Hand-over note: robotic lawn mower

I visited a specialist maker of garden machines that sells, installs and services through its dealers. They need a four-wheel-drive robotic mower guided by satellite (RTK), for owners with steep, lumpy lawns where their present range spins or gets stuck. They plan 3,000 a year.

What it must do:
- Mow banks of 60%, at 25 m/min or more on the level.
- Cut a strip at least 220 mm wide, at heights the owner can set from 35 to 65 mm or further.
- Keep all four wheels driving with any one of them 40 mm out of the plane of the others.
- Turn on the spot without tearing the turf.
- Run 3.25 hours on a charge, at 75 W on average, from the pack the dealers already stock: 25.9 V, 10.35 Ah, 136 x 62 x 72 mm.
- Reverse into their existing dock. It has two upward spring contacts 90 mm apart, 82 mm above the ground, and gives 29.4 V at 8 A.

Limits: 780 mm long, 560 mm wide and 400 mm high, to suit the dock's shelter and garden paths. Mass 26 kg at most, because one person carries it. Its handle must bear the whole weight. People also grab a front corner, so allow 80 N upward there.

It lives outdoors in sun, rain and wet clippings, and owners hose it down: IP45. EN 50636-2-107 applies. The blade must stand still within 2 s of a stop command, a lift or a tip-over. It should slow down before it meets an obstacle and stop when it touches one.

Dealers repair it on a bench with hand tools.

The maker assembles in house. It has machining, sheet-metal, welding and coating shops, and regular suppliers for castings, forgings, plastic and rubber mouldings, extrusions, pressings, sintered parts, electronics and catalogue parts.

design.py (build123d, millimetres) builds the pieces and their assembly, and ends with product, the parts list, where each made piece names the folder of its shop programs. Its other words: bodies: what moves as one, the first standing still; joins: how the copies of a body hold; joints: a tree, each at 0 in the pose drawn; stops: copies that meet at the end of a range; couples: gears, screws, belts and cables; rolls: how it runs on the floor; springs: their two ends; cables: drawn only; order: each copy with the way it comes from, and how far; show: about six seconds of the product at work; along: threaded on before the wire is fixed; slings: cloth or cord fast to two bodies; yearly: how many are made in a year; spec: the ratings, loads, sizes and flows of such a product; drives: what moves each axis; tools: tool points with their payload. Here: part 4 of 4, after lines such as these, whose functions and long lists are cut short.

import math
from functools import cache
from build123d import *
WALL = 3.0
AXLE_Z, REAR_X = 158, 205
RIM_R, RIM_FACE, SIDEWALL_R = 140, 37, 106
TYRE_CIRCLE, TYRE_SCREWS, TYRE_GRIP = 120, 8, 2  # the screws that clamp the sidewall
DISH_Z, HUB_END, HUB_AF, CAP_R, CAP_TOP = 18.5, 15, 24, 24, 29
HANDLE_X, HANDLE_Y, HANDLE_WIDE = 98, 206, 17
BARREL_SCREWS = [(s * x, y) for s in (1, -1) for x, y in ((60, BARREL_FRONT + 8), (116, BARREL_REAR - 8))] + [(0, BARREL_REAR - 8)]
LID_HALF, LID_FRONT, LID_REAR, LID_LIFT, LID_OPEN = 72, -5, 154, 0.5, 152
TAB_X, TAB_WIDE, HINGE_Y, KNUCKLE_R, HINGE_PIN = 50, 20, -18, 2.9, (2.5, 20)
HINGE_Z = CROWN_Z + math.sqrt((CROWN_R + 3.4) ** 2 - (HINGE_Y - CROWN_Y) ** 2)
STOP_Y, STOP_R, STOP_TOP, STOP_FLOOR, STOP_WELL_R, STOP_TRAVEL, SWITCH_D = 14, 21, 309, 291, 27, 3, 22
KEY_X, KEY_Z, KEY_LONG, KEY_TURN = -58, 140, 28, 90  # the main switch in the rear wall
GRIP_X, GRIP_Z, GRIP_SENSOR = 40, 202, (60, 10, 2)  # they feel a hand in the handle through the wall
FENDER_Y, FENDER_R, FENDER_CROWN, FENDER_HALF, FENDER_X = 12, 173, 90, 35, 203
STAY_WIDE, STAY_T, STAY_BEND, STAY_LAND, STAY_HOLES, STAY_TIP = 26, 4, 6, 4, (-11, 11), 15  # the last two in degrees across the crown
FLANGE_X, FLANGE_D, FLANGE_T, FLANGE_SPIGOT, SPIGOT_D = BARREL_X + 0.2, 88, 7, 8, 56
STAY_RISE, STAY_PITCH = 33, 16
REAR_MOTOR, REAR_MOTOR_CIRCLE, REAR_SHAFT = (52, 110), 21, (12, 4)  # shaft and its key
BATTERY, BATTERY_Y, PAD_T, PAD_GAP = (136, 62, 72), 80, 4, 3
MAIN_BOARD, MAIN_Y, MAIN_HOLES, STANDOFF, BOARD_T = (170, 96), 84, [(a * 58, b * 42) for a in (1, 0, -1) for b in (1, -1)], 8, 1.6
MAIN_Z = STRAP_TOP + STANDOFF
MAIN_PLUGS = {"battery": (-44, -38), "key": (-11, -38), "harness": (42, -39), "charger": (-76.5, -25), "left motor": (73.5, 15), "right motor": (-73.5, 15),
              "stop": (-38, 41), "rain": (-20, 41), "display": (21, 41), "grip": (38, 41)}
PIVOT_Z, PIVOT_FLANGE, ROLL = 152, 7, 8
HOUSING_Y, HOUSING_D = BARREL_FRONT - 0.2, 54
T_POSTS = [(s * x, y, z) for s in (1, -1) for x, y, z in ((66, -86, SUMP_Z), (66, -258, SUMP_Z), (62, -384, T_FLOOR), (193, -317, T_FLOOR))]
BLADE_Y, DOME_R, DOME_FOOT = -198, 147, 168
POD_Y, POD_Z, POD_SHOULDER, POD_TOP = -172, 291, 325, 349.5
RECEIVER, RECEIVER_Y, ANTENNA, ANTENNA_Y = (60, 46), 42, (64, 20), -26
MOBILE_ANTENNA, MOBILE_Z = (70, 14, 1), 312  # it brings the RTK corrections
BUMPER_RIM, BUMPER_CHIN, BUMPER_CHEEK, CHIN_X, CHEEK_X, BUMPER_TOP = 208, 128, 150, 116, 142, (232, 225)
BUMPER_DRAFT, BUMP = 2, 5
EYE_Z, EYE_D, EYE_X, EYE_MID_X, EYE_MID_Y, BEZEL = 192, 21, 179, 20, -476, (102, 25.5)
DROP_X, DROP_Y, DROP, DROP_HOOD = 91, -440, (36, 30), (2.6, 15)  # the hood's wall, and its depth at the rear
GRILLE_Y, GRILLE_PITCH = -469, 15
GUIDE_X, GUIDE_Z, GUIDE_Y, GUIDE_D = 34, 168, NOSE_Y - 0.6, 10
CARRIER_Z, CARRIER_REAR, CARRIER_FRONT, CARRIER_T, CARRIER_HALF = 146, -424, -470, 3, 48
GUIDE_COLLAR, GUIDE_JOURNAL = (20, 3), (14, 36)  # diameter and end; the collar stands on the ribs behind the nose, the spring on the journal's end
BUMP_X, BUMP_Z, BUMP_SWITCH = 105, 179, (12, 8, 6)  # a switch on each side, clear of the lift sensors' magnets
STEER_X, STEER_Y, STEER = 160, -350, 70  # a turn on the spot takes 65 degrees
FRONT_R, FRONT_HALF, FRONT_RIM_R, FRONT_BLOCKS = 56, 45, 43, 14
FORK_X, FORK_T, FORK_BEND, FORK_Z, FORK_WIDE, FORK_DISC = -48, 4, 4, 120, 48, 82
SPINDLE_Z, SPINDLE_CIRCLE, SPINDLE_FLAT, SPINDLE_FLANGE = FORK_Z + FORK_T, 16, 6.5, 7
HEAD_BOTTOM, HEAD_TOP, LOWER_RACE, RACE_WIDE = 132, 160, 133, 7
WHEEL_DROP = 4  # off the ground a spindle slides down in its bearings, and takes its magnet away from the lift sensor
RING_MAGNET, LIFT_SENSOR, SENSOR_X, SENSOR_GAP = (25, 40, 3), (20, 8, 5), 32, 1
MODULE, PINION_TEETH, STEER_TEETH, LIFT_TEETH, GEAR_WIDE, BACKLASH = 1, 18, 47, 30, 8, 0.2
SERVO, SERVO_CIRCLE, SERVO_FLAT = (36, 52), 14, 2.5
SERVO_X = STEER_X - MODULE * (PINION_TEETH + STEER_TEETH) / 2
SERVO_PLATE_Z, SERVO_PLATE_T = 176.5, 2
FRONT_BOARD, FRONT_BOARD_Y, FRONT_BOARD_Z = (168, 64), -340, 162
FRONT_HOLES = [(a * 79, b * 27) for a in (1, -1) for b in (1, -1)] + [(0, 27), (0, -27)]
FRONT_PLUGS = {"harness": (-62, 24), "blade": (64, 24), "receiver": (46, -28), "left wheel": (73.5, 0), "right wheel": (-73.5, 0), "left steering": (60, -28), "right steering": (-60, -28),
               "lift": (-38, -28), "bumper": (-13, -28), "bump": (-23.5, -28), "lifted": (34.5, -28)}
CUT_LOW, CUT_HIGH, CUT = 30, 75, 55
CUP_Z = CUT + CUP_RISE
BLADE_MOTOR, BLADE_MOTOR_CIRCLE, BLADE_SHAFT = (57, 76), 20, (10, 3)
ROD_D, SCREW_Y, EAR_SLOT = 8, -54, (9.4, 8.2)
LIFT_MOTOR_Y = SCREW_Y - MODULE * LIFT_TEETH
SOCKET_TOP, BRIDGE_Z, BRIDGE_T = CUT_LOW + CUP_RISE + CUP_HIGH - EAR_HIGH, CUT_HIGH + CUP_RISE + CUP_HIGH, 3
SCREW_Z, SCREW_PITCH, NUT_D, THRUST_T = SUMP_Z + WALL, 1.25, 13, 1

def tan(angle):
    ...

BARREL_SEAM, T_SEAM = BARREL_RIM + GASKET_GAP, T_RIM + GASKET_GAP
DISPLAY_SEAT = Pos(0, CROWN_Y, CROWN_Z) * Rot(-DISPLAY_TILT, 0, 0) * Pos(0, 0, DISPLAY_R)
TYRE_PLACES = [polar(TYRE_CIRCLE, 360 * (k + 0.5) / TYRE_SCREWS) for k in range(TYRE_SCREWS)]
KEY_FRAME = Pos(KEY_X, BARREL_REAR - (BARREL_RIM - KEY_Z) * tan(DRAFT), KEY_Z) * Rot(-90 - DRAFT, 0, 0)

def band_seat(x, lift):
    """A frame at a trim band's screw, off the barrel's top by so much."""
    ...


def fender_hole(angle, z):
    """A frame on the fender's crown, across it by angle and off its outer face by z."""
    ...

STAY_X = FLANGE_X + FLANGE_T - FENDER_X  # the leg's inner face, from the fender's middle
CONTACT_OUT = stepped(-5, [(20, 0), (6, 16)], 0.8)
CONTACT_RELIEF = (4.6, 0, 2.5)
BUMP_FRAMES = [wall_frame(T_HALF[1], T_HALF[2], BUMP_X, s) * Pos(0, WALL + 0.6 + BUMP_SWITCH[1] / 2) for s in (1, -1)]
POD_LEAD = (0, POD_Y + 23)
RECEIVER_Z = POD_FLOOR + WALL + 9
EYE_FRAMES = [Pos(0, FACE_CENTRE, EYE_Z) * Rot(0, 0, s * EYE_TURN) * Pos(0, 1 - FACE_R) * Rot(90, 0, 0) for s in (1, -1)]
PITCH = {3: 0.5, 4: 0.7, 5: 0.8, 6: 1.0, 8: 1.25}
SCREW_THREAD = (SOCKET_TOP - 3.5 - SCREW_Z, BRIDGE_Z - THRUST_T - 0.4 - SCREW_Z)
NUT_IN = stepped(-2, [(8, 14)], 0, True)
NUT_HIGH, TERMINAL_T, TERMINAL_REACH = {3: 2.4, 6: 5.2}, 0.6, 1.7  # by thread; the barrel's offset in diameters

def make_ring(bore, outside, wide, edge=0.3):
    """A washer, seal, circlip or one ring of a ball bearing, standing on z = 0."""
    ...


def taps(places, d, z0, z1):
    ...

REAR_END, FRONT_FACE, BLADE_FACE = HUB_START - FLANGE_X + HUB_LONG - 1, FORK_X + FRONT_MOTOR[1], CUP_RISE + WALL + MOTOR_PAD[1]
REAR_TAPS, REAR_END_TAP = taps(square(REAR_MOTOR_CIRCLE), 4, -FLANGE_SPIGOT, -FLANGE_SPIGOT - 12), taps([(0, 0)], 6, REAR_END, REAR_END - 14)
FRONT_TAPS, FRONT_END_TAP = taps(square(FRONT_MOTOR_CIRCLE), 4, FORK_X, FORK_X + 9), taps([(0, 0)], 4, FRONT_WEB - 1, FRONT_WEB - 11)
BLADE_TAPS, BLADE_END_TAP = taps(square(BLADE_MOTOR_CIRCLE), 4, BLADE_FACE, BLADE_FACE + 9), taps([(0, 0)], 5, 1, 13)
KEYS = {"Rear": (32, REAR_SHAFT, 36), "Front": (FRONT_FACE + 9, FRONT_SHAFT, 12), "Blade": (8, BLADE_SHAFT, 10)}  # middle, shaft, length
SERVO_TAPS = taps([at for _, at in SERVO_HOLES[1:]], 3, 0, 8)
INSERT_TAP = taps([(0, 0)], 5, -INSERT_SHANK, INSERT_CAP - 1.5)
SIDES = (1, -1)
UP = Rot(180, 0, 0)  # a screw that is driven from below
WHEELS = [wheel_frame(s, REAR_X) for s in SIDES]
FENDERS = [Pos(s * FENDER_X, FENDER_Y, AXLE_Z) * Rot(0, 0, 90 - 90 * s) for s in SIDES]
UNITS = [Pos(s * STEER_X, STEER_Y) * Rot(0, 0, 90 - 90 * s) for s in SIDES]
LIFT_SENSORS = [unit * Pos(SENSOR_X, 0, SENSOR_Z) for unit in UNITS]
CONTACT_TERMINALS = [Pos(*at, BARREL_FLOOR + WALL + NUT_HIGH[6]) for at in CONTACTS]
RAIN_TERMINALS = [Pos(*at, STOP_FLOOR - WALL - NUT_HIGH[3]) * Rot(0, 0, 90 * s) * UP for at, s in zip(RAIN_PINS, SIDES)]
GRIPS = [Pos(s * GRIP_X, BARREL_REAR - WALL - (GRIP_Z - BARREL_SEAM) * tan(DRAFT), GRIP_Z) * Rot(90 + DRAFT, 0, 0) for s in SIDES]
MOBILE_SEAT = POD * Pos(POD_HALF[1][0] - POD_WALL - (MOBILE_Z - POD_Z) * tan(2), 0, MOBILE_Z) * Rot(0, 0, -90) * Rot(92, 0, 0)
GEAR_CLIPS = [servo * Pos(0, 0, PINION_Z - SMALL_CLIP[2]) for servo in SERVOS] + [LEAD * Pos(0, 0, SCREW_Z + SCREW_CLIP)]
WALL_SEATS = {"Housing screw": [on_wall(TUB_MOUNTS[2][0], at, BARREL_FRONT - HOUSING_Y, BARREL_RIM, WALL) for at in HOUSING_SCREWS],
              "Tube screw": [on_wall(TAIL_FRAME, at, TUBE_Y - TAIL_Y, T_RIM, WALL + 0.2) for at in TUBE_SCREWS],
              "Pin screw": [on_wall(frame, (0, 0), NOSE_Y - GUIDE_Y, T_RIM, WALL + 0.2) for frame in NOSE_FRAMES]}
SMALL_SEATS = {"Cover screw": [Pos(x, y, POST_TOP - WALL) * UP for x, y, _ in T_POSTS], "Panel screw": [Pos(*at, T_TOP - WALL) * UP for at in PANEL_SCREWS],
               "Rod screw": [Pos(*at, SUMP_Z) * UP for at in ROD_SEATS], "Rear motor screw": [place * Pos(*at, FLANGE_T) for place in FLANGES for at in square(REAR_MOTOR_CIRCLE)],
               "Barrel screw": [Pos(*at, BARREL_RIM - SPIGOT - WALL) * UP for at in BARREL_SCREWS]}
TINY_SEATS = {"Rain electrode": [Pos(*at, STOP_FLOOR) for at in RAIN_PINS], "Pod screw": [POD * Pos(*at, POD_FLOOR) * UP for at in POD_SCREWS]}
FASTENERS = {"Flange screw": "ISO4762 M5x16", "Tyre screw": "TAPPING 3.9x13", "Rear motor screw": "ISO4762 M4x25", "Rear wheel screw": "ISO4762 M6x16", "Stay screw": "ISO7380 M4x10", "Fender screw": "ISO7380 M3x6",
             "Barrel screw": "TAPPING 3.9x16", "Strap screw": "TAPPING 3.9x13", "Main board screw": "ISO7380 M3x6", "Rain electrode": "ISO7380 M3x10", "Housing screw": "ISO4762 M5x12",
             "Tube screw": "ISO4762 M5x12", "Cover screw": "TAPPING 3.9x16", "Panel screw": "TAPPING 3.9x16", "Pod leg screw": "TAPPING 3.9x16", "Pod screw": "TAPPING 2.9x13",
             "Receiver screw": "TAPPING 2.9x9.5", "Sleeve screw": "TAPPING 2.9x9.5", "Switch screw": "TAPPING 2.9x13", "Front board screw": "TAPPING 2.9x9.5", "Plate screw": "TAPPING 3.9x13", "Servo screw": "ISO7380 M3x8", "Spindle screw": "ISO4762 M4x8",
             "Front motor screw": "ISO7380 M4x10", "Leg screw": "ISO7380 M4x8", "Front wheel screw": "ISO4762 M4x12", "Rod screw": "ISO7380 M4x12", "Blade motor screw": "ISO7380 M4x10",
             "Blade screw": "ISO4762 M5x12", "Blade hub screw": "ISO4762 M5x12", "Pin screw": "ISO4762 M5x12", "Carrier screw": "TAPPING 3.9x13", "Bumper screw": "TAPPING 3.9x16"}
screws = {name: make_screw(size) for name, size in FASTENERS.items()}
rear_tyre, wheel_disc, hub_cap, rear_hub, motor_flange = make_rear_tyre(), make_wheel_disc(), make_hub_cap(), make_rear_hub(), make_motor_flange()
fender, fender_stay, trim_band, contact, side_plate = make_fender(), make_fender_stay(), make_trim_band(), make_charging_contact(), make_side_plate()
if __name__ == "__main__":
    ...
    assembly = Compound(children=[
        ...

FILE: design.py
        *[place * Pos(*at, RIM_FACE + TYRE_GRIP - 0.3) * screws["Tyre screw"] for place in WHEELS for at in TYRE_PLACES],  # Tyre screw
        *[place * Pos(0, 0, DISH_Z) * make_ring(6.4, 18, 1.6) for place in WHEELS],  # Rear washer
        *[place * Pos(0, 0, DISH_Z + 1.6) * screws["Rear wheel screw"] for place in WHEELS],  # Rear wheel screw
        *[place * hub_cap for place in WHEELS],  # Hub cap
        *[Pos(s * FENDER_X, FENDER_Y, AXLE_Z) * fender for s in SIDES],  # Fender
        *[place * fender_stay for place in FENDERS],  # Fender stay
        *[place * fender_hole(a, -WALL - 0.05) * UP * screws["Fender screw"] for place in FENDERS for a in STAY_HOLES],  # Fender screw
        *[place * Pos(STAY_X + STAY_T, s * STAY_PITCH / 2, STAY_RISE) * Rot(0, 90, 0) * screws["Stay screw"] for place in FENDERS for s in SIDES],  # Stay screw
    ])


# ---------------------------------------------------------------- the product
def n(name, *numbers):
    return [f"{name}-{k}" for k in numbers or (1,)]


def upto(name, last, first=1):
    return n(name, *range(first, last + 1))


def nth(k, *names):
    return [f"{name}-{k}" for name in names]


def share(k, name, each):
    """The copies of a piece that belong to unit k."""
    return upto(name, k * each, (k - 1) * each + 1)


def washers(screw):
    """The sealing washers under the screws of that name."""
    name, seats = next(kind for kind in (("Sealing washer", WALL_SEATS), ("Small sealing washer", SMALL_SEATS), ("Tiny sealing washer", TINY_SEATS)) if screw in kind[1])
    return [f"{name}-{k}" for k, under in enumerate((under for under, places in seats.items() for _ in places), 1) if under == screw]


def made(name, material, finish, **more):
    return {name: {"folder": name.lower().replace(" ", "_").replace("-", "_"), "material": material, "finish": finish, **more}}


def bought(name, what, finish=None, material=None, grams=None, **more):
    return {name: {k: v for k, v in {"bought": what, "finish": finish, "material": material, "grams": grams, **more}.items() if v is not None}}


def unit(fixed, moving, what, grams, threads=(None, None), finish="aluminium"):
    return bought(fixed, what, finish, "steel", grams[0], threads=threads[0]) | bought(moving, what, "steel", "steel", grams[1], threads=threads[1])


def male(d, z0, z1, pitch=None):
    return [{"male": True, "d": d, "pitch": pitch or PITCH[d], "from": [0, 0, z0], "to": [0, 0, z1]}]


GLOSS, MATT, DARK, TYRE, GREY = "#0c0c0e plastic", "#3a3a3d plastic", "#2c2c2f plastic", "#2a2a2c rubber", "#8a8a8e plastic"
ALUMINIUM, SHEET, STAINLESS = "aluminium 6061-T6", "galvanised steel DX51D", "stainless steel 303"
PIECES = {}
for entry in [
    *[made(name, "ASA", GLOSS) for name in ("Barrel cover", "T cover", "Spine panel", "Pod cover")],
    *[made(name, "ASA", MATT) for name in ("Bumper body", "Bumper cover", "Fender", "Display lid", "Hinge bar")],
    *[made(name, "ASA", DARK) for name in ("Pod base", "Pod neck", "Sensor bezel", "Hub cap", "Front cap", "Leg cover", "Side plate")],
    *[made(name, "PP-GF30", DARK) for name in ("Front chassis", "Barrel tub", "Wheel disc")],
    *[made(name, "PA6-GF30", DARK) for name in ("Front rim", "Motor cup")],
    *[made(name, "rubber NR", TYRE) for name in ("Rear tyre", "Front tyre")],
    *[made(name, "foam", "black foam") for name in ("Front gasket", "Rear gasket")],
    *[made(name, "sintered steel", "steel") for name in ("Steering gear", "Lift gear", "Pinion")],
    *[made(name, ALUMINIUM, "aluminium") for name in ("Motor flange", "Front hub", "Pivot housing", "Blade hub", "Head sleeve")],
    *[made(name, SHEET, "zinc steel") for name in ("Battery strap", "Lift bridge")],
    *[made(name, STAINLESS, "stainless steel") for name in ("Steering spindle", "Guide rod", "Bumper pin", "Rear hub", "Seal collar", "Pivot tube")],
    *[made(name, "FR4", "green") for name in ("Main board", "Front board")],
    made("Trim band", "ASA", GREY), made("Front plate", "ASA", GREY), made("Badge", "ABS", "chrome"), made("Stop button", "ASA", "#d4202c plastic"),
    made("Bumper carrier", "acetal (POM)", "black plastic"), made("Bellows", "rubber EPDM", "black rubber"), made("Battery pad", "foam", "dark grey foam"),
    made("Fender stay", "structural steel S355", "#2c2c2f paint"), made("Wheel fork", "mild steel S235", "#2c2c2f paint"), made("Steering plate", "stainless steel 304", "stainless steel"),
    made("Blade", "stainless steel 420", "stainless steel"), made("Bumper spring", "stainless steel 304", "stainless steel"),
    made("Lead screw", STAINLESS, "stainless steel", threads=male(8, *SCREW_THREAD)), made("Lead nut", "brass C360", "brass", threads=taps([(0, 0)], 8, NUT_IN[0][1], NUT_IN[-1][1])),
    made("Charging contact", "brass C360", "nickel", threads=male(6, CONTACT_RELIEF[2], CONTACT_OUT[-1][1])),
    *[bought(name, size + " with locking patch" * (size.startswith("ISO") and name != "Rain electrode"), "blackened steel" if name == "Tyre screw" else "stainless steel") for name, size in FASTENERS.items()],
    unit("Rear gearmotor", "Rear motor shaft", "brushless gear motor 52 mm, 24 V 60 W, 100:1, Hall sensors", (1310, 75), (REAR_TAPS, REAR_END_TAP)),
    unit("Front gearmotor", "Front motor shaft", "brushless gear motor 44 mm, 24 V 20 W, 40:1, Hall sensors, IP65, lead with a round plug of 9 mm", (520, 25), (FRONT_TAPS, FRONT_END_TAP)),
    unit("Blade motor", "Blade motor shaft", "brushless motor 57 mm, 24 V 150 W, 3000 rpm, with built-in driver, electric brake and thermal cut-back, shaft sealed to IP65", (1100, 50), (BLADE_TAPS, BLADE_END_TAP)),
    unit("Servo", "Servo shaft", "DC servo motor 36 mm, 24 V 10 W, geared 60:1, with absolute multi-turn encoder", (230, 5), (SERVO_TAPS, None)),
    bought("Stop switch", "stop push switch 22 mm, 2 NC, IP67, spring return", "black plastic", "PA6", 22, threads=male(SWITCH_D, 0, -16, 1)),
    bought("Stop plunger", "stop push switch 22 mm, 2 NC, IP67, spring return", "black plastic", "PA6", 3),
    *[bought(name, "key switch 22 mm, 32 V 30 A, IP67, two detents, key comes out when off", "black plastic", "PA6", grams, threads=thread)
      for name, grams, thread in (("Key switch", 45, male(SWITCH_D, 0, -16, 1)), ("Safety key", 6, None))],
    bought("Gear screw", "ISO4026 M4x5 with locking patch", "stainless steel"),
    bought("Band screw", "countersunk thread-forming screw ISO 7050 2.9x9.5", "stainless steel", "stainless steel", threads=male(2.9, -1.4, -9.5, -1.1)),
    bought("Flange insert", "closed-end flanged and knurled heat-set insert M5, 8x12", "brass", "brass", threads=INSERT_TAP),
    bought("Switch nut", "panel nut M22x1", "brass", "brass", threads=[{"male": False, "d": SWITCH_D, "pitch": 1, "from": [0, 0, 0], "to": [0, 0, 3]}]),
    *[bought(f"{name} bearing {part}", what, "steel", "steel") for part in ("inner", "outer") for name, what in (("Axle", "ball bearing 6001-2RS 12x28x8"), ("Head", "ball bearing 6902-2RS 15x28x7"), ("Pivot", "ball bearing 6807-2RS 35x47x7"))],
    *[bought(name, f"shaft seal {size}", "black rubber", "rubber NBR") for name, size in (("Axle seal", "18x24x4"), ("Head seal", "15x25x5"), ("Pivot seal", "38x47x5"))],
    bought("Flange O-ring", "ORING 52x2", "black rubber", "rubber NBR"), bought("Housing O-ring", "ORING 50x2", "black rubber", "rubber NBR"),
    bought("Sleeve O-ring", "ORING 29x2", "black rubber", "rubber NBR"),
    bought("Tube O-ring", "ORING 32x2", "black rubber", "rubber NBR"), bought("Cup O-ring", "ORING 48x2", "black rubber", "rubber NBR"), bought("Pod cord", "endless sealing cord 3 mm", "black rubber", "silicone"),
    *[bought(name, f"crimp ring terminal M{thread}", "nickel", "copper") for name, thread in (("Contact terminal", 6), ("Electrode terminal", 3))],
    bought("Pivot circlip", "circlip DIN 471 35x1.5", "blackened steel", "spring steel", flexible=True), bought("Spindle circlip", "circlip DIN 471 15x1", "blackened steel", "spring steel", flexible=True),
    bought("Bumper clip", "DIN6799 8", "stainless steel", flexible=True), bought("Gear clip", "DIN6799 4", "stainless steel", flexible=True),
    *[bought(name, "cable tie 4.8x300", "black plastic", "PA6", flexible=True) for name in ("Lower tie", "Upper tie")],
    bought("Stop pin", "grooved pin ISO 8740 6x12", "steel", "steel"), bought("Hinge pin", "ISO2338 2.5x20"), bought("Magnet", "MAGNET 6x2"),
    *[bought(name, f"large washer ISO 7093 {size}", "stainless steel", "stainless steel") for name, size in (("Rear washer", "M6"), ("Front washer", "M4"))],
    bought("Blade washer", "heavy washer DIN 7349 M5", "stainless steel", "stainless steel"),
    *[bought(name, f"bonded sealing washer M{thread}", "black rubber", "rubber NBR") for name, thread in (("Tiny sealing washer", 3), ("Small sealing washer", 4), ("Sealing washer", 5), ("Contact seal", 6))],
    bought("Cable bung", "split cable sealing grommet 4x9.5x8", "black rubber", "rubber EPDM"),
    *[bought(f"{name} key", f"parallel key DIN 6885 A {key}x{key}x{long}", "steel", "steel") for name, (_, (_, key), long) in KEYS.items()],
    bought("Grommet", "split cable grommet 4x12x3", "black rubber", "rubber EPDM"), bought("Electrode nut", "ISO4032 M3", "stainless steel"), bought("Contact nut", "ISO4032 M6", "brass"), bought("Standoff", "STANDOFF M3x8"),
    bought("Lead screw bush", "flanged plain bush 6x8x4", "#d8c060 plastic", "acetal"),
    bought("Battery", "lithium-ion battery pack 25.9 V 10.35 Ah, 7S3P, cased, with protection board, thermistor and keyed plug", "#2458a8 plastic", "ABS", 1350),
    bought("Touchscreen", "touchscreen display module 4.3 inch, 5 V 1 W", "black glass", "glass", 70),
    bought("Vent plug", "membrane vent M12x1.5 with seal", "black plastic", "PA6", threads=male(12, 0, 9, 1.5)),
    bought("Vent nut", "lock nut M12x1.5", "black plastic", "PA6", threads=[{"male": False, "d": 12, "pitch": 1.5, "from": [0, 0, 0], "to": [0, 0, 4]}]),
    bought("Antenna", "multi-band GNSS antenna 64 mm", "white plastic", "ABS", 110), bought("Receiver", "RTK receiver, compass and LTE modem module, 5 V 2 W", "green", "FR4", 30),
    bought("Mobile antenna", "self-adhesive LTE antenna 70x14, with coax lead", "black plastic", "FR4", 3),
    bought("Lift sensor", "Hall switch, potted, 5 V, open drain, on at 45 mT, off at 38 mT", "black plastic", "ABS", 2), bought("Ring magnet", "ferrite ring magnet 40x25x3", "blackened steel", "steel", 11),
    bought("Handle sensor", "self-adhesive capacitive proximity switch, 5 V, open drain, 25 mm range", "black plastic", "FR4", 3),
    bought("Ultrasonic sensor", "ultrasonic sensor 21 mm in rubber sleeve, IP67, 5 V, one-wire bus", MATT, "rubber EPDM", 14), bought("Drop sensor", "ultrasonic drop-off sensor, IP67, 5 V, one-wire bus", "black plastic", "ABS", 30),
    bought("Grass sensor", "radar grass sensor, IP67, 5 V, one-wire bus", "black plastic", "ABS", 25), bought("Bump switch", "Hall switch, potted, 5 V, open drain, on at 5 mT, off at 4 mT", "black plastic", "ABS", 2),
]:
    PIECES |= entry

X, Y, Z = (1, 0, 0), (0, 1, 0), (0, 0, 1)
LEFT, RIGHT, AHEAD, BEHIND, ABOVE, BELOW = X, (-1, 0, 0), (0, -1, 0), Y, Z, (0, 0, -1)
PAIRS = [(1, "left", 1), (2, "right", -1)]  # copy number, name, sign of x

BODIES = {
    "front": n("Front chassis"),
    "rear": [*nth(1, "Barrel tub", "Rear gasket", "Barrel cover", "Hinge bar", "Touchscreen", "Stop switch", "Key switch", "Battery pad", "Battery", "Battery strap", "Main board", "Vent plug", "Vent nut",
                  "Pivot housing", "Pivot seal", "Housing O-ring"),
             *[copy for k in (1, 2) for copy in nth(k, "Trim band", "Band screw", "Hinge pin", "Magnet", "Switch nut", "Handle sensor", "Rain electrode", "Electrode terminal", "Charging contact", "Contact seal", "Contact terminal",
                                                   "Pivot bearing outer", "Motor flange", "Flange O-ring", "Rear gearmotor", "Axle bearing outer", "Axle seal", "Fender", "Fender stay")],
             *[copy for name in ("Housing screw", "Strap screw", "Fender screw", "Stay screw", "Electrode nut", "Contact nut") for copy in upto(name, 4)], *upto("Standoff", 6), *upto("Main board screw", 6),
             *upto("Barrel screw", len(BARREL_SCREWS)), *[copy for name in ("Flange screw", "Flange insert", "Rear motor screw") for copy in upto(name, 8)],
             *[copy for screw in ("Housing screw", "Rear motor screw", "Barrel screw", "Rain electrode") for copy in washers(screw)]],
    "lid": n("Display lid") + n("Magnet", 3, 4),
    "key": n("Safety key"),
    "stop button": nth(1, "Stop plunger", "Stop button"),
    "cutter": nth(1, "Motor cup", "Lead nut", "Cup O-ring", "Blade motor", "Bellows", "Lower tie") + upto("Blade motor screw", 4),  # the bellows' upper cuff stays with the chassis
    "blade": nth(1, "Blade motor shaft", "Blade key", "Blade hub", "Blade washer", "Blade hub screw", "Blade") + upto("Blade screw", 4),
    "lead screw": nth(1, "Lead screw", "Lift gear") + n("Gear clip", 4),
    "lift pinion": nth(3, "Servo shaft", "Gear clip") + n("Lift gear", 2),
    "bumper": [*nth(1, "Bumper body", "Bumper cover", "Bumper carrier", "Sensor bezel", "Grass sensor"), *n("Magnet", 5, 6), *upto("Bumper screw", 4), *upto("Carrier screw", 4),
               *upto("Ultrasonic sensor", 4), *upto("Drop sensor", 2)],
}
JOINTS = [
    # Uneven ground turns the body joint; on a flat floor it rests at 0.
    {"name": "body joint", "type": "hinge", "on": "front", "moves": "rear", "at": [0, HOUSING_Y, PIVOT_Z], "axis": Y, "range": [-ROLL, ROLL], "holds_by": "load"},
    {"name": "height", "type": "slide", "on": "front", "moves": "cutter", "at": [0, BLADE_Y, CUP_Z], "axis": Z, "range": [CUT_LOW - CUT, CUT_HIGH - CUT]},
    {"name": "blade", "type": "hinge", "on": "cutter", "moves": "blade", "at": [0, BLADE_Y, CUT], "axis": Z},
    {"name": "lead screw", "type": "hinge", "on": "front", "moves": "lead screw", "at": [0, BLADE_Y + SCREW_Y, BRIDGE_Z], "axis": Z},
    {"name": "lift pinion", "type": "hinge", "on": "front", "moves": "lift pinion", "at": [0, BLADE_Y + LIFT_MOTOR_Y, BRIDGE_Z], "axis": Z},
    # The springs hold the bumper out with 32 N, and the switches trip at 2 mm. The ultrasonic sensors slow the mower to 0.1 m/s before it touches: 0.12 J, of the 0.22 J that the springs take.
    # A push on the bead, 41 mm over the pins, loses 38 % to friction in the acetal walls 43 mm apart. Hit at a corner, it swings 1.2 degrees about the far clip, 2.9 mm at the switch, instead of sliding
    {"name": "bump", "type": "slide", "on": "front", "moves": "bumper", "at": [0, CARRIER_REAR, GUIDE_Z], "axis": Y, "range": [0, BUMP]},
    # Two pairs of magnets keep the lid shut; open, it lies past centre on the pod
    {"name": "lid", "type": "hinge", "on": "rear", "moves": "lid", "at": [0, HINGE_Y, HINGE_Z], "axis": X, "range": [0, LID_OPEN], "holds_by": "hand"},
    {"name": "stop", "type": "slide", "on": "rear", "moves": "stop button", "at": [0, STOP_Y, STOP_FLOOR], "axis": BELOW, "range": [0, STOP_TRAVEL], "holds_by": ["Stop plunger-1", "Stop switch-1"]},
    {"name": "key", "type": "hinge", "on": "rear", "moves": "key", "at": list(KEY_FRAME.position), "axis": list(Plane(KEY_FRAME).z_dir), "range": [0, KEY_TURN], "holds_by": ["Safety key-1", "Key switch-1"]},
]
COUPLES = [{"follows": "lead screw", "drive": "height", "ratio": -360 / SCREW_PITCH, "between": ["Lead screw-1", "Lead nut-1"]},
           {"follows": "lift pinion", "drive": "lead screw", "ratio": -1, "between": ["Lift gear-2", "Lift gear-1"]}]
# The servos give 0.8 N m at 80 rpm. The lift's driver limits its servo to 0.5 N m, and the M8 screw turns a fifth of that work into lift.
# A slope of 60 % takes 135 N. The front wheels are then nearly unloaded and pull 15 N; each rear wheel gives the rest with 9.5 N m, of its rated 12.
DRIVES = [{"joint": "blade", "by": ["Blade motor-1", "Blade motor shaft-1"], "rated": 0.48, "peak": 1.0, "speed": 18000},
          {"joint": "height", "by": ["Servo-3", "Servo shaft-3"], "rated": 300, "peak": 470, "speed": 1.6}]
JOINS = [
    ["Badge-1", "Spine panel-1", "glue"], ["Front plate-1", "Pod cover-1", "glue"], ["Antenna-1", "Pod base-1", "glue"], ["Battery pad-1", "Battery-1", "glue"],
    ["Mobile antenna-1", "Pod cover-1", "glue"], ["Front gasket-1", "T cover-1", "glue"], ["Rear gasket-1", "Barrel cover-1", "glue"],
    ["Grommet-1", "Front chassis-1", "snap"], ["Grommet-2", "T cover-1", "snap"], ["Grommet-3", "Pod base-1", "snap"],
    ["Lead screw bush-1", "Lift bridge-1", "press"], ["Gear clip-4", "Lead screw-1", "snap"], ["Lead nut-1", "Motor cup-1", "press"], ["Bellows-1", "Motor cup-1", "press"],
    ["Lower tie-1", "Bellows-1", "clamp"], ["Upper tie-1", "Bellows-1", "clamp"],
    ["Stop pin-1", "Pivot tube-1", "press"], ["Pivot circlip-1", "Pivot tube-1", "snap"], ["Pivot seal-1", "Pivot housing-1", "press"],
    ["Hinge bar-1", "Barrel cover-1", "glue"], ["Touchscreen-1", "Barrel cover-1", "glue"], ["Stop button-1", "Stop plunger-1", "glue"],
    ["Sensor bezel-1", "Bumper body-1", "glue"], ["Grass sensor-1", "Bumper body-1", "glue"],
    *[[f"Gear clip-{k}", f"Servo shaft-{k}", "snap"] for k in (1, 2, 3)],
    *[[copy, "Battery strap-1", "press"] for copy in upto("Standoff", 6)],
    *[[copy, "Barrel tub-1", "press"] for copy in upto("Flange insert", 8)],
]
for k, side, s in PAIRS:
    BODIES |= {
        f"{side} rear wheel": nth(k, "Rear motor shaft", "Rear key", "Axle bearing inner", "Seal collar", "Rear hub", "Wheel disc", "Rear tyre", "Rear washer", "Rear wheel screw", "Hub cap") + share(k, "Tyre screw", TYRE_SCREWS),
        f"{side} fork": [*nth(k, "Steering spindle", "Steering gear", "Gear screw", "Ring magnet", "Spindle circlip", "Cable bung", "Wheel fork", "Leg cover", "Front gearmotor"),
                         *share(k, "Spindle screw", 4), *share(k, "Leg screw", 2), *share(k, "Front motor screw", 4)],
        f"{side} front wheel": nth(k, "Front motor shaft", "Front key", "Front hub", "Front rim", "Front tyre", "Front washer", "Front wheel screw", "Front cap"),
        f"{side} pinion": nth(k, "Servo shaft", "Pinion", "Gear clip"),
    }
    JOINTS += [
        {"name": f"{side} rear wheel", "type": "hinge", "on": "rear", "moves": f"{side} rear wheel", "at": [s * REAR_X, 0, AXLE_Z], "axis": X},
        # The mower's weight holds the spindle up; lifted, the wheel drops by its own 15 N. The bearings' inner rings stand with the chassis
        {"name": f"{side} steering", "type": "turn-slide", "on": "front", "moves": f"{side} fork", "at": [s * STEER_X, STEER_Y, HEAD_TOP], "axis": Z,
         "range": {"turn": [-STEER, STEER], "slide": [-WHEEL_DROP, 0]}, "holds_by": "load"},
        {"name": f"{side} front wheel", "type": "hinge", "on": f"{side} fork", "moves": f"{side} front wheel", "at": [s * STEER_X, STEER_Y, FRONT_R], "axis": X},
        {"name": f"{side} pinion", "type": "hinge", "on": "front", "moves": f"{side} pinion", "at": [s * SERVO_X, STEER_Y, SERVO_PLATE_Z], "axis": Z},
    ]
    COUPLES.append({"follows": f"{side} pinion", "drive": f"{side} steering.turn", "ratio": -STEER_TEETH / PINION_TEETH, "between": nth(k, "Pinion", "Steering gear")})
    DRIVES += [
        {"joint": f"{side} rear wheel", "by": nth(k, "Rear gearmotor", "Rear motor shaft"), "rated": 12, "peak": 16, "speed": 190},
        {"joint": f"{side} front wheel", "by": nth(k, "Front gearmotor", "Front motor shaft"), "rated": 1.5, "peak": 3, "speed": 520},
        {"joint": f"{side} steering.turn", "by": nth(k, "Servo", "Servo shaft"), "rated": 1.9, "peak": 3.5, "speed": 180},
    ]
    JOINS += [[f"{a}-{k}", b if "-1" in b else f"{b}-{k}", how] for a, b, how in (
        ("Rear tyre", "Wheel disc", "press"), ("Hub cap", "Wheel disc", "snap"), ("Front tyre", "Front rim", "glue"), ("Front cap", "Front rim", "snap"), ("Head seal", "Head sleeve", "press"),
        ("Axle bearing outer", "Motor flange", "press"), ("Axle bearing inner", "Rear motor shaft", "press"), ("Axle seal", "Motor flange", "press"), ("Seal collar", "Rear motor shaft", "glue"),
        ("Pivot bearing outer", "Pivot housing-1", "press"), ("Spindle circlip", "Steering spindle", "snap"), ("Bumper clip", "Bumper pin", "snap"),
        ("Cable bung", "Steering spindle", "press"), ("Side plate", "Pod cover-1", "glue"), ("Trim band", "Barrel cover-1", "glue"), ("Hinge pin", "Hinge bar-1", "glue"), ("Magnet", "Barrel cover-1", "glue"),
        ("Ultrasonic sensor", "Sensor bezel-1", "press"), ("Drop sensor", "Bumper body-1", "glue"), ("Pinion", "Servo shaft", "glue"), ("Ring magnet", "Steering gear", "glue"), ("Handle sensor", "Barrel cover-1", "glue"))]
    JOINS += [[f"Magnet-{k + 2}", "Display lid-1", "glue"], [f"Ultrasonic sensor-{k + 2}", "Bumper body-1", "press"], [f"Magnet-{k + 4}", "Bumper body-1", "glue"],
              *[[copy, f"Head sleeve-{k}", "press"] for copy in share(k, "Head bearing outer", 2)]]


def put(copies, way=None, travel=30, **more):
    copies = [copies] if isinstance(copies, str) else copies
    return {"put": copies, **({"from": list(way), "travel": travel} if way else {}), **more}


def group(name, steps, way, travel):
    return [{"group": name, "steps": steps}, put("@" + name, way, travel)]


def along(frame, sign=1):
    """The way of a frame's z."""
    return tuple(sign * v for v in Plane(frame).z_dir)


def clip(k):
    return put(f"Gear clip-{k}", tuple(Plane(GEAR_CLIPS[k - 1]).y_dir), 8)


def bearing(name, k):
    return nth(k, f"{name} bearing inner", f"{name} bearing outer")


def servo_steps(k, seat, way, driver):
    """A servo on its plate, with its screws and its gear; way is the side that the servo is on."""
    back = tuple(-v for v in way)
    return [put(seat), put(nth(k, "Servo", "Servo shaft"), way), put(share(k, "Servo screw", 2), back), put(driver, back), clip(k)]


ORDER = [put("Front chassis-1"), *group("pivot tube", [put("Pivot tube-1"), put("Stop pin-1", BEHIND), put("Tube O-ring-1", AHEAD)], BEHIND, 20), put(washers("Tube screw"), AHEAD, 8), put(upto("Tube screw", 4), AHEAD, 16),
         put(upto("Bumper pin", 2), AHEAD), put(washers("Pin screw"), BEHIND, 8), put(upto("Pin screw", 2), BEHIND, 16), put("Grommet-1", AHEAD)]
for k, side, s in PAIRS:
    out, inward = (s, 0, 0), (-s, 0, 0)
    # The motor's plug goes up through the spindle before this is screwed to the fork, and then ahead of it through the head.
    ORDER += [*group(f"{side} head", [put(f"Head sleeve-{k}"), put(f"Sleeve O-ring-{k}", ABOVE), put(f"Head seal-{k}", BELOW), put(bearing("Head", 2 * k - 1), BELOW), put(bearing("Head", 2 * k), ABOVE)], BELOW, 40),
              put(share(k, "Sleeve screw", 2), BELOW),
              *group(f"{side} leg", [put(f"Wheel fork-{k}"), put(nth(k, "Front gearmotor", "Front motor shaft"), out), put(share(k, "Front motor screw", 4), inward),
                                     put(f"Steering spindle-{k}", ABOVE), put(share(k, "Spindle screw", 4), ABOVE, 70), put(f"Leg cover-{k}", inward, 40), put(share(k, "Leg screw", 2), inward, 20)], BELOW, 80),
              *group(f"{side} steering gear", [put(f"Steering gear-{k}"), put(f"Ring magnet-{k}", ABOVE)], ABOVE, 70), put(f"Gear screw-{k}", inward, 10), put(f"Spindle circlip-{k}", ABOVE), put(f"Cable bung-{k}", ABOVE),
              *group(f"{side} steering drive", servo_steps(k, f"Steering plate-{k}", ABOVE, f"Pinion-{k}"), ABOVE, 70), put(share(k, "Plate screw", 3), ABOVE, 60),
              put(nth(k, "Bump switch", "Lift sensor"), ABOVE), put(n("Switch screw", k, k + 2), ABOVE)]
ORDER += [
    put(upto("Guide rod", 4), ABOVE, 100), put(washers("Rod screw"), BELOW), put(upto("Rod screw", 4), BELOW),
    *group("cutter", [put("Motor cup-1"), put("Lead nut-1", BELOW), put("Lead screw-1", BELOW, 60), put("Cup O-ring-1", ABOVE, 120),
                      put(nth(1, "Blade motor", "Blade motor shaft"), ABOVE, 140), put(upto("Blade motor screw", 4), BELOW)], ABOVE, 170),
    *group("bridge", [*servo_steps(3, "Lift bridge-1", BELOW, "Lift gear-2"), put("Lead screw bush-1", BELOW)], ABOVE, 80), put(upto("Rod screw", 8, 5), ABOVE), put("Lift gear-1", ABOVE), clip(4),
    put("Bellows-1", BELOW, 70), put("Upper tie-1", BELOW, 70), put("Lower tie-1", BELOW), put("Front board-1", ABOVE, 70), put(upto("Front board screw", len(FRONT_HOLES)), ABOVE),
    put(upto("Bumper spring", 2), AHEAD, 40),
    *group("bumper", [put("Bumper body-1"), put(n("Grass sensor") + upto("Drop sensor", 2), ABOVE, 90), put(n("Magnet", 5, 6), AHEAD, 8),
                      put("Bumper carrier-1", ABOVE, 70), put(upto("Carrier screw", 4), ABOVE, 70),
                      *[put(f"Ultrasonic sensor-{k + 3}", along(frame)) for k, frame in enumerate(EYE_FRAMES)]], AHEAD, 70),
    put(upto("Bumper clip", 2), ABOVE, 50), *group("bezel", [put("Sensor bezel-1"), put(upto("Ultrasonic sensor", 2), AHEAD)], AHEAD, 40), put("Bumper cover-1", ABOVE), put(upto("Bumper screw", 4), BELOW, 90),
]
REAR_STEPS = [put("Barrel tub-1"), put(upto("Contact seal", 2), BELOW), put(upto("Charging contact", 2) + n("Vent plug"), BELOW), put(upto("Contact nut", 2) + n("Vent nut"), ABOVE),
              put(upto("Contact terminal", 2), ABOVE), put(n("Contact nut", 3, 4), ABOVE), put(nth(1, "Key switch", "Safety key"), along(KEY_FRAME), 40), put("Switch nut-2", along(KEY_FRAME, -1)),
              *group("pivot housing", [put("Pivot housing-1"), put(bearing("Pivot", 1), AHEAD), put(bearing("Pivot", 2), BEHIND), put("Pivot seal-1", AHEAD), put("Housing O-ring-1", BEHIND, 40)], AHEAD, 40),
              put(washers("Housing screw"), BEHIND), put(upto("Housing screw", 4), BEHIND)]
for k, side, s in PAIRS:
    out, inward = (s, 0, 0), (-s, 0, 0)
    REAR_STEPS += [put(share(k, "Flange insert", 4), inward, 10),
                   *group(f"{side} rear drive", [put(f"Motor flange-{k}"), put(bearing("Axle", k), inward), put(f"Axle seal-{k}", out), put(f"Flange O-ring-{k}", inward),
                                                 put(nth(k, "Rear gearmotor", "Rear motor shaft"), inward, 90), put(f"Seal collar-{k}", out, 80), put(washers("Rear motor screw")[4 * k - 4:4 * k], out),
                                                 put(share(k, "Rear motor screw", 4), out)], out, 130),
                   put(share(k, "Flange screw", 4), out)]
ORDER += [
    *group("rear module", REAR_STEPS, BEHIND, 60), put("Pivot circlip-1", BEHIND, 12), *group("battery", [put("Battery-1"), put("Battery pad-1", BELOW)], ABOVE, 110),
    *group("strap", [put("Battery strap-1"), put(upto("Standoff", 6), BELOW), put("Main board-1", ABOVE), put(upto("Main board screw", 6), ABOVE)], ABOVE, 100), put(upto("Strap screw", 4), ABOVE, 100),
    *group("barrel cover", [put("Barrel cover-1"), put("Rear gasket-1", BELOW), put(upto("Handle sensor", 2), AHEAD, 8),
                            put(nth(1, "Stop switch", "Stop plunger"), ABOVE, 50), put("Switch nut-1", BELOW), put(washers("Rain electrode"), ABOVE),
                            put(upto("Rain electrode", 2), ABOVE), put(upto("Electrode nut", 2), BELOW), put(upto("Electrode terminal", 2), BELOW), put(n("Electrode nut", 3, 4), BELOW),
                            put("Stop button-1", ABOVE), put("Touchscreen-1", ABOVE, 50), put(upto("Magnet", 2) + upto("Trim band", 2), ABOVE), put(upto("Band screw", 2), along(band_seat(0, 0))),
                            *group("lid", [put("Hinge bar-1"), *group("lid leaf", [put("Display lid-1"), put(n("Magnet", 3, 4), BELOW)], ABOVE, 20), put("Hinge pin-1", LEFT), put("Hinge pin-2", RIGHT)], ABOVE, 40)], ABOVE, 60),
    put(washers("Barrel screw"), BELOW, 110), put(upto("Barrel screw", len(BARREL_SCREWS)), BELOW, 110),
    *group("T cover", [
        put("T cover-1"), put("Front gasket-1", BELOW), put("Grommet-2", ABOVE),
        *group("spine", [put("Spine panel-1"), put("Badge-1", ABOVE), put("Pod neck-1", ABOVE),
                         *group("pod", [put("Pod base-1"), put(n("Grommet", 3) + n("Pod cord"), ABOVE), put(nth(1, "Antenna", "Receiver"), ABOVE), put(upto("Receiver screw", 4), ABOVE),
                                        *group("pod lid", [put("Pod cover-1"), put("Mobile antenna-1", RIGHT, 8)], ABOVE, 50), put(washers("Pod screw"), BELOW), put(upto("Pod screw", 4), BELOW),
                                        put("Side plate-1", LEFT), put("Side plate-2", RIGHT), put("Front plate-1", AHEAD)], ABOVE, 40), put(upto("Pod leg screw", 4), BELOW)], ABOVE, 20),
        put(washers("Panel screw"), BELOW, 60), put(upto("Panel screw", 4), BELOW, 60)], ABOVE, 60),
    put(washers("Cover screw"), BELOW, 110), put(upto("Cover screw", len(T_POSTS)), BELOW, 110),
]
for k, side, s in PAIRS:
    out = (s, 0, 0)
    ORDER += [
        put(f"Front key-{k}", BELOW), put(f"Front hub-{k}", out),
        *group(f"{side} front wheel", [put(f"Front rim-{k}"), put(f"Front tyre-{k}", out, 100)], out, 100), put(f"Front washer-{k}", out), put(f"Front wheel screw-{k}", out), put(f"Front cap-{k}", out),
        *group(f"{side} fender", [put(f"Fender-{k}"), put(f"Fender stay-{k}", ABOVE), *[put(f"Fender screw-{2 * k - 1 + i}", along(FENDERS[k - 1] * fender_hole(a, 0), -1), 12) for i, a in enumerate(STAY_HOLES)]], out, 60),
        put(share(k, "Stay screw", 2), out), put(f"Rear key-{k}", BELOW), put(f"Rear hub-{k}", out, 80),
        *group(f"{side} rear wheel", [put(f"Wheel disc-{k}"), put(f"Rear tyre-{k}", out, 100), put(share(k, "Tyre screw", TYRE_SCREWS), out)], out, 110), put(f"Rear washer-{k}", out), put(f"Rear wheel screw-{k}", out), put(f"Hub cap-{k}", out),
    ]
ORDER += [put("Blade key-1", LEFT), put("Blade hub-1", BELOW), put("Blade washer-1", BELOW), put("Blade hub screw-1", BELOW), put("Blade-1", BELOW, 40), put(upto("Blade screw", 4), BELOW)]


def cable(d, *runs, finish="black rubber"):
    """A cable from end to end through corners, which it rounds; runs: a body, then the points that lie on it."""
    body, path = None, []
    for item in runs:
        body, path = (item, path) if isinstance(item, str) else (body, path + [(body, Vector(item))])
    ways = [(b - a).normalized() for (_, a), (_, b) in zip(path, path[1:])]
    through = [(*path[0], ways[0])]
    for (body, corner), u, v in zip(path[1:], ways, ways[1:]):
        reach = 3.2 * d * tan(u.get_angle(v) / 2)
        through += [(body, corner - u * reach, u), (body, corner + v * reach, v)]
    through.append((*path[-1], ways[-1]))
    through = [a for a, b in zip(through, through[1:]) if (a[1] - b[1]).length > 1.5] + through[-1:]
    return {"d": d, "finish": finish, "through": [[body, [round(c, 2) for c in point], [round(c, 3) for c in way]] for body, point, way in through]}


def plug(plugs, board, name, high, aside=0.0):
    """The way of a cable out of a board's socket, up to a height."""
    (x, y), (y0, z0) = plugs[name], board
    return [(x + aside, y0 + y, z0 + BOARD_T), (x + aside, y0 + y, high)]


def main(*socket):
    return plug(MAIN_PLUGS, (MAIN_Y, MAIN_Z), *socket)


def front(*socket):
    return plug(FRONT_PLUGS, (FRONT_BOARD_Y, FRONT_BOARD_Z), *socket)


def spot(frame, *point):
    return tuple((frame * Pos(*point)).position)


# Rails. The pack, 25.9 V, feeds fuse F1 (25 A) of the main board and then the key switch (key cable); with the key out, nothing behind it is live.
# BATT, behind the key: 17 A with every drive at its rating, 29 A for a second; 11 A of this goes through the harness to the front board. An electrolytic on each board damps it as the key closes.
# The dock charges at 29.4 V 8 A through a 10 A fuse and an ideal diode, ahead of the key: it needs no controller, so it wakes a flat pack, and the contacts are dead on the lawn.
# VM: BATT behind relay K1 of each board, 5.8 A at the rear (8 A peak) and 3 A in front (6.5 A peak). VB: BATT behind a soft-start MOSFET and the 16 A relay K2 in front, 7.3 A for the blade (15 A peak).
# All relay coils and the MOSFET's gate run through the two NC contacts of the stop switch, so the button cuts every drive. Both controllers read the loop and the rails behind their relays,
# stay off until the owner restarts, and refuse to start on a welded contact.
# Without its coil K2 lays 0.68 ohm across the blade motor, which stops the blade's 69 J within 2 s; a relay at each of the four wheel motors shorts its windings, so that the mower only creeps, about 5 cm/s on a slope of 60 %, nose up or nose down.
# +5V: a TPS5430 on each board, 3 A. +3V3: an AMS1117 on each, 0.5 A.
# No lead fits a socket that carries other voltages: on the main board the pack has the only Mega-Fit and the display the only five-way PH, on the front board the blade motor the only Micro-Fit.
# Main board: rear motors, a DRV8316 each (2.9 A rated, limited to 4 A), Hall sensors to the controller (motor cables); stop switch (stop cable); rain electrodes (two wires); touchscreen, serial (display cable);
# both handle sensors on one input (a forked lead); gyro and tilt sensor, and the coil that follows the dock's guide wire, on the board. The harness through the body joint carries BATT, ground, CAN and the stop loop.
# Front board: front wheel motors, a DRV8313 each (1.1 A rated, limited to 2.2 A by a shunt), with Hall sensors (wheel cables through the spindles);
# steering and lift servos, a DRV8871 each (1 A, the lift 0.3 A), with encoders (servo cables); blade motor, VB with speed, brake and tacho lines to its own driver (blade cable);
# receiver, serial (pod cable), and its two antennas (coax); both bump switches on one input, and the lift sensors on one each (forked leads);
# four ultrasonic, two drop and one grass sensor in a chain on one bus (bumper cable). A dropped wheel, a hand in the handle or a tilt over 35 degrees opens K2.
# On a climb of over 30 % the front wheels carry little more than themselves and may drop; there the two drop sensors, which see the ground go away, open K2 in place of the lift sensors.
EYE_BACK = EYE_MID_Y + 16
CABLES = [
    cable(6, "rear", *main("battery", 222), (-14, 16, 222), (-14, 16, 130), (-14, BATTERY_Y - BATTERY[1] / 2, 130)),
    cable(6, "rear", *main("key", 214), (-100, 119.5, 214), (-100, 119.5, KEY_Z), (KEY_X, 119.5, KEY_Z), (KEY_X, spot(KEY_FRAME, 0, 0, -KEY_LONG)[1], KEY_Z)),
    cable(8, "rear", *main("harness", 220), (0, 12, 220), (0, 12, PIVOT_Z), "front", (0, -92, PIVOT_Z), (-62, -150, 160), (-62, -222, 175), (-47, -256, 190), *front("harness", 215)[::-1]),
    cable(4, "rear", *main("stop", 241), (-115, 110, 241), (-115, STOP_Y, 241), (0, STOP_Y, 241), (0, STOP_Y, STOP_FLOOR - 34)),
    cable(4, "rear", *main("display", 222), (120, 135, 222), (120, 95, 222), (0, DISPLAY_SEAT.position.Y, 222), tuple(DISPLAY_SEAT.position)),
    cable(5, "cutter", (-14, BLADE_Y + 10, CUT + BLADE_FACE + BLADE_MOTOR[1]), (-14, BLADE_Y + 10, 210), "front", (-14, -105, 190), (30, -112, 188), (62, -150, 175), (62, -222, 175), (47, -256, 190), *front("blade", 205)[::-1]),
    cable(3.5, "front", *front("lift", 190), (0, -340, 190), (0, BLADE_Y + LIFT_MOTOR_Y - SERVO[0] / 2, 190)),
    cable(4, "front", *front("receiver", 224), (34, -270, 224), (45, -120, 224), (0, -120, 222), (*POD_LEAD, 221), (*POD_LEAD, RECEIVER_Z)),
    cable(2, "front", (0, POD_Y + ANTENNA_Y + ANTENNA[0] / 2, 312.5), (0, POD_Y + 25, 312.5), (0, POD_Y + 25, RECEIVER_Z + BOARD_T)),
    cable(1.5, "front", spot(MOBILE_SEAT, -30, 0, MOBILE_ANTENNA[2]), (24, POD_Y + 30, MOBILE_Z), (24, POD_Y + 30, RECEIVER_Z + BOARD_T)),
    cable(4, "front", *front("bumper", 198), (0, -392, 198), (0, -392, GUIDE_Z), (0, -447, GUIDE_Z), "bumper", (EYE_MID_X, -444, EYE_Z + 6), (EYE_MID_X, EYE_BACK, EYE_Z + 6)),
    cable(2, "bumper", *[(s * EYE_MID_X, y, EYE_Z) for s, y in ((1, EYE_BACK), (1, EYE_BACK + 8), (-1, EYE_BACK + 8), (-1, EYE_BACK))]),
    cable(2, "bumper", (DROP_X - 10, DROP_Y, BUMPER_CHIN + 17), (DROP_X - 10, DROP_Y, 160), (51, DROP_Y - 6, 160), (51, GRILLE_Y, 160), (51, GRILLE_Y, BUMPER_CHIN + 12)),
]
for (k, side, s), unit_frame, eye_frame in zip(PAIRS, UNITS, EYE_FRAMES):
    contact_end, rain_end = (spot(places[k - 1], 0, TERMINAL_REACH * thread, 2 * thread) for places, thread in ((CONTACT_TERMINALS, 6), (RAIN_TERMINALS, 3)))
    bump_end = spot(BUMP_FRAMES[k - 1], -4.3 * s, 0, BUMP_Z + BUMP_SWITCH[2] / 2)
    sensor_end, lead_z, lead_x = spot(LIFT_SENSORS[k - 1], -8, 0, LIFT_SENSOR[2]), SPINDLE_Z + 2.2, FORK_X - FORK_T - 3.4
    CABLES += [
        cable(5, "rear", *main(f"{side} motor", 205), (s * 73.5, 6, 205), (s * 13, 0, 205), (s * 13, 0, AXLE_Z + 12), (s * (FLANGE_X - FLANGE_SPIGOT - REAR_MOTOR[1]), 0, AXLE_Z + 12)),
        cable(3, "rear", *main("charger", 197 + 2 * s, 2.7 * s), (s * 45, 104, 197 + 2 * s), (*contact_end[:2], 197 + 2 * s), contact_end, finish="red rubber" if s > 0 else "black rubber"),
        cable(1.5, "rear", *main("rain", 233, s), (-105 + 3 * s, 60, 233), (*rain_end[:2], 233), rain_end),
        cable(2, "rear", *main("grip", GRIP_Z + 2, s), (s * 60, 150, GRIP_Z + 2), spot(GRIPS[k - 1], s * 20, 2, GRIP_SENSOR[2])),
        cable(2, "front", *front("lifted", 195, s), (s * 50, -328, 195), (s * 155, -322, 195), (*sensor_end[:2], 195), sensor_end),
        cable(2, "front", *front("bump", 205, s), (s * 70, -374, 205), (*bump_end[:2], 205), bump_end),
        cable(3.5, "front", *front(f"{side} steering", 215), (s * 80, STEER_Y - 4, 215), (s * (SERVO_X - SERVO[0] / 2), STEER_Y, 215)),
        cable(4, "front", *front(f"{side} wheel", 205), (s * 137, -321, 205), (s * STEER_X, STEER_Y, 205), f"{side} fork",
              *[spot(unit_frame, x, 0, z) for x, z in ((2.5, lead_z), (lead_x, lead_z), (lead_x, FRONT_R + 6), (FORK_X - 3, FRONT_R - 3))]),
        cable(2, "bumper", (s * (EYE_MID_X + 6), EYE_BACK, EYE_Z), (s * (EYE_MID_X + 6), -449, EYE_Z), spot(eye_frame, 0, 4, -32), spot(eye_frame, 0, 4, -20)),
        cable(2, "bumper", spot(eye_frame, 0, -4, -20), spot(eye_frame, 0, -4, -32), (s * DROP_X, DROP_Y, 180), (s * DROP_X, DROP_Y, BUMPER_CHIN + 17)),
    ]

product = {
    "name": "4WD RTK robotic lawn mower",
    "yearly": 3000,
    "pieces": PIECES,
    "bodies": BODIES,
    "joins": JOINS,
    "joints": JOINTS,
    "couples": COUPLES,
    "drives": DRIVES,
    "stops": [{"joint": "body joint", "at": at, "between": ["Pivot housing-1", "Stop pin-1"]} for at in (-ROLL, ROLL)]
    + [{"joint": "height", "at": CUT_LOW - CUT, "between": ["Motor cup-1", "Front chassis-1"]}, {"joint": "height", "at": CUT_HIGH - CUT, "between": ["Motor cup-1", "Lift bridge-1"]},
       {"joint": "bump", "at": 0, "between": ["Bumper carrier-1", "Bumper clip-1"]}, {"joint": "bump", "at": BUMP, "between": ["Bumper body-1", "Front chassis-1"]},
       {"joint": "lid", "at": LID_OPEN, "between": ["Display lid-1", "Pod cover-1"]}]
    + [{"joint": f"{side} steering.slide", "at": at, "between": [f"{name}-{k}", f"Head bearing inner-{race}"]}
       for k, side, _ in PAIRS for at, name, race in ((0, "Steering spindle", 2 * k - 1), (-WHEEL_DROP, "Steering gear", 2 * k))],
    "springs": [{"copy": f"Bumper spring-{k}", "from": ["front", [s * GUIDE_X, GUIDE_Y - GUIDE_JOURNAL[1], GUIDE_Z]], "to": ["bumper", [s * GUIDE_X, CARRIER_FRONT + CARRIER_T, GUIDE_Z]]} for k, _, s in PAIRS],
    "slings": [["Bellows-1", "cutter", "front"]],  # a rubber skin that is fast to both, and folds
    "rolls": {"along": AHEAD, "wheels": [[f"{side} {end.lower()} wheel", f"{end} tyre-{k}"] for k, side, _ in PAIRS for end in ("Rear", "Front")]},
    "tools": [{"on": "Blade-1", "at": [0, BLADE_Y, CUT], "payload_kg": 0}],
    "cables": CABLES,
    "order": ORDER,
    "show": [{"move": {"height": CUT_LOW - CUT + 10, "blade": -720}, "seconds": 1},
             {"move": {"roll": 400, "blade": -3600}, "seconds": 2, "steady": True},
             {"move": {"left steering.turn": 45, "right steering.turn": 28, "blade": -4680}, "seconds": 1},
             {"move": {"left steering.turn": -28, "right steering.turn": -45, "blade": -5760}, "seconds": 1},
             {"move": {"left steering.turn": 0, "right steering.turn": 0, "height": CUT_HIGH - CUT, "blade": -6480}, "seconds": 1}],
    "spec": {"size": [506, 694, 355], "grams": 23000, "volts": 25.9, "watts": 75, "ip": 45, "run_hours": 3.25,
             "loads": [{"on": "Barrel cover-1", "newtons": 230, "way": ABOVE, "at": [0, HANDLE_Y - HANDLE_WIDE / 2, BARREL_SEAM]},
                       {"on": "Bumper body-1", "newtons": 80, "way": ABOVE, "at": [180, -440, BUMPER_CHEEK]}]},
}
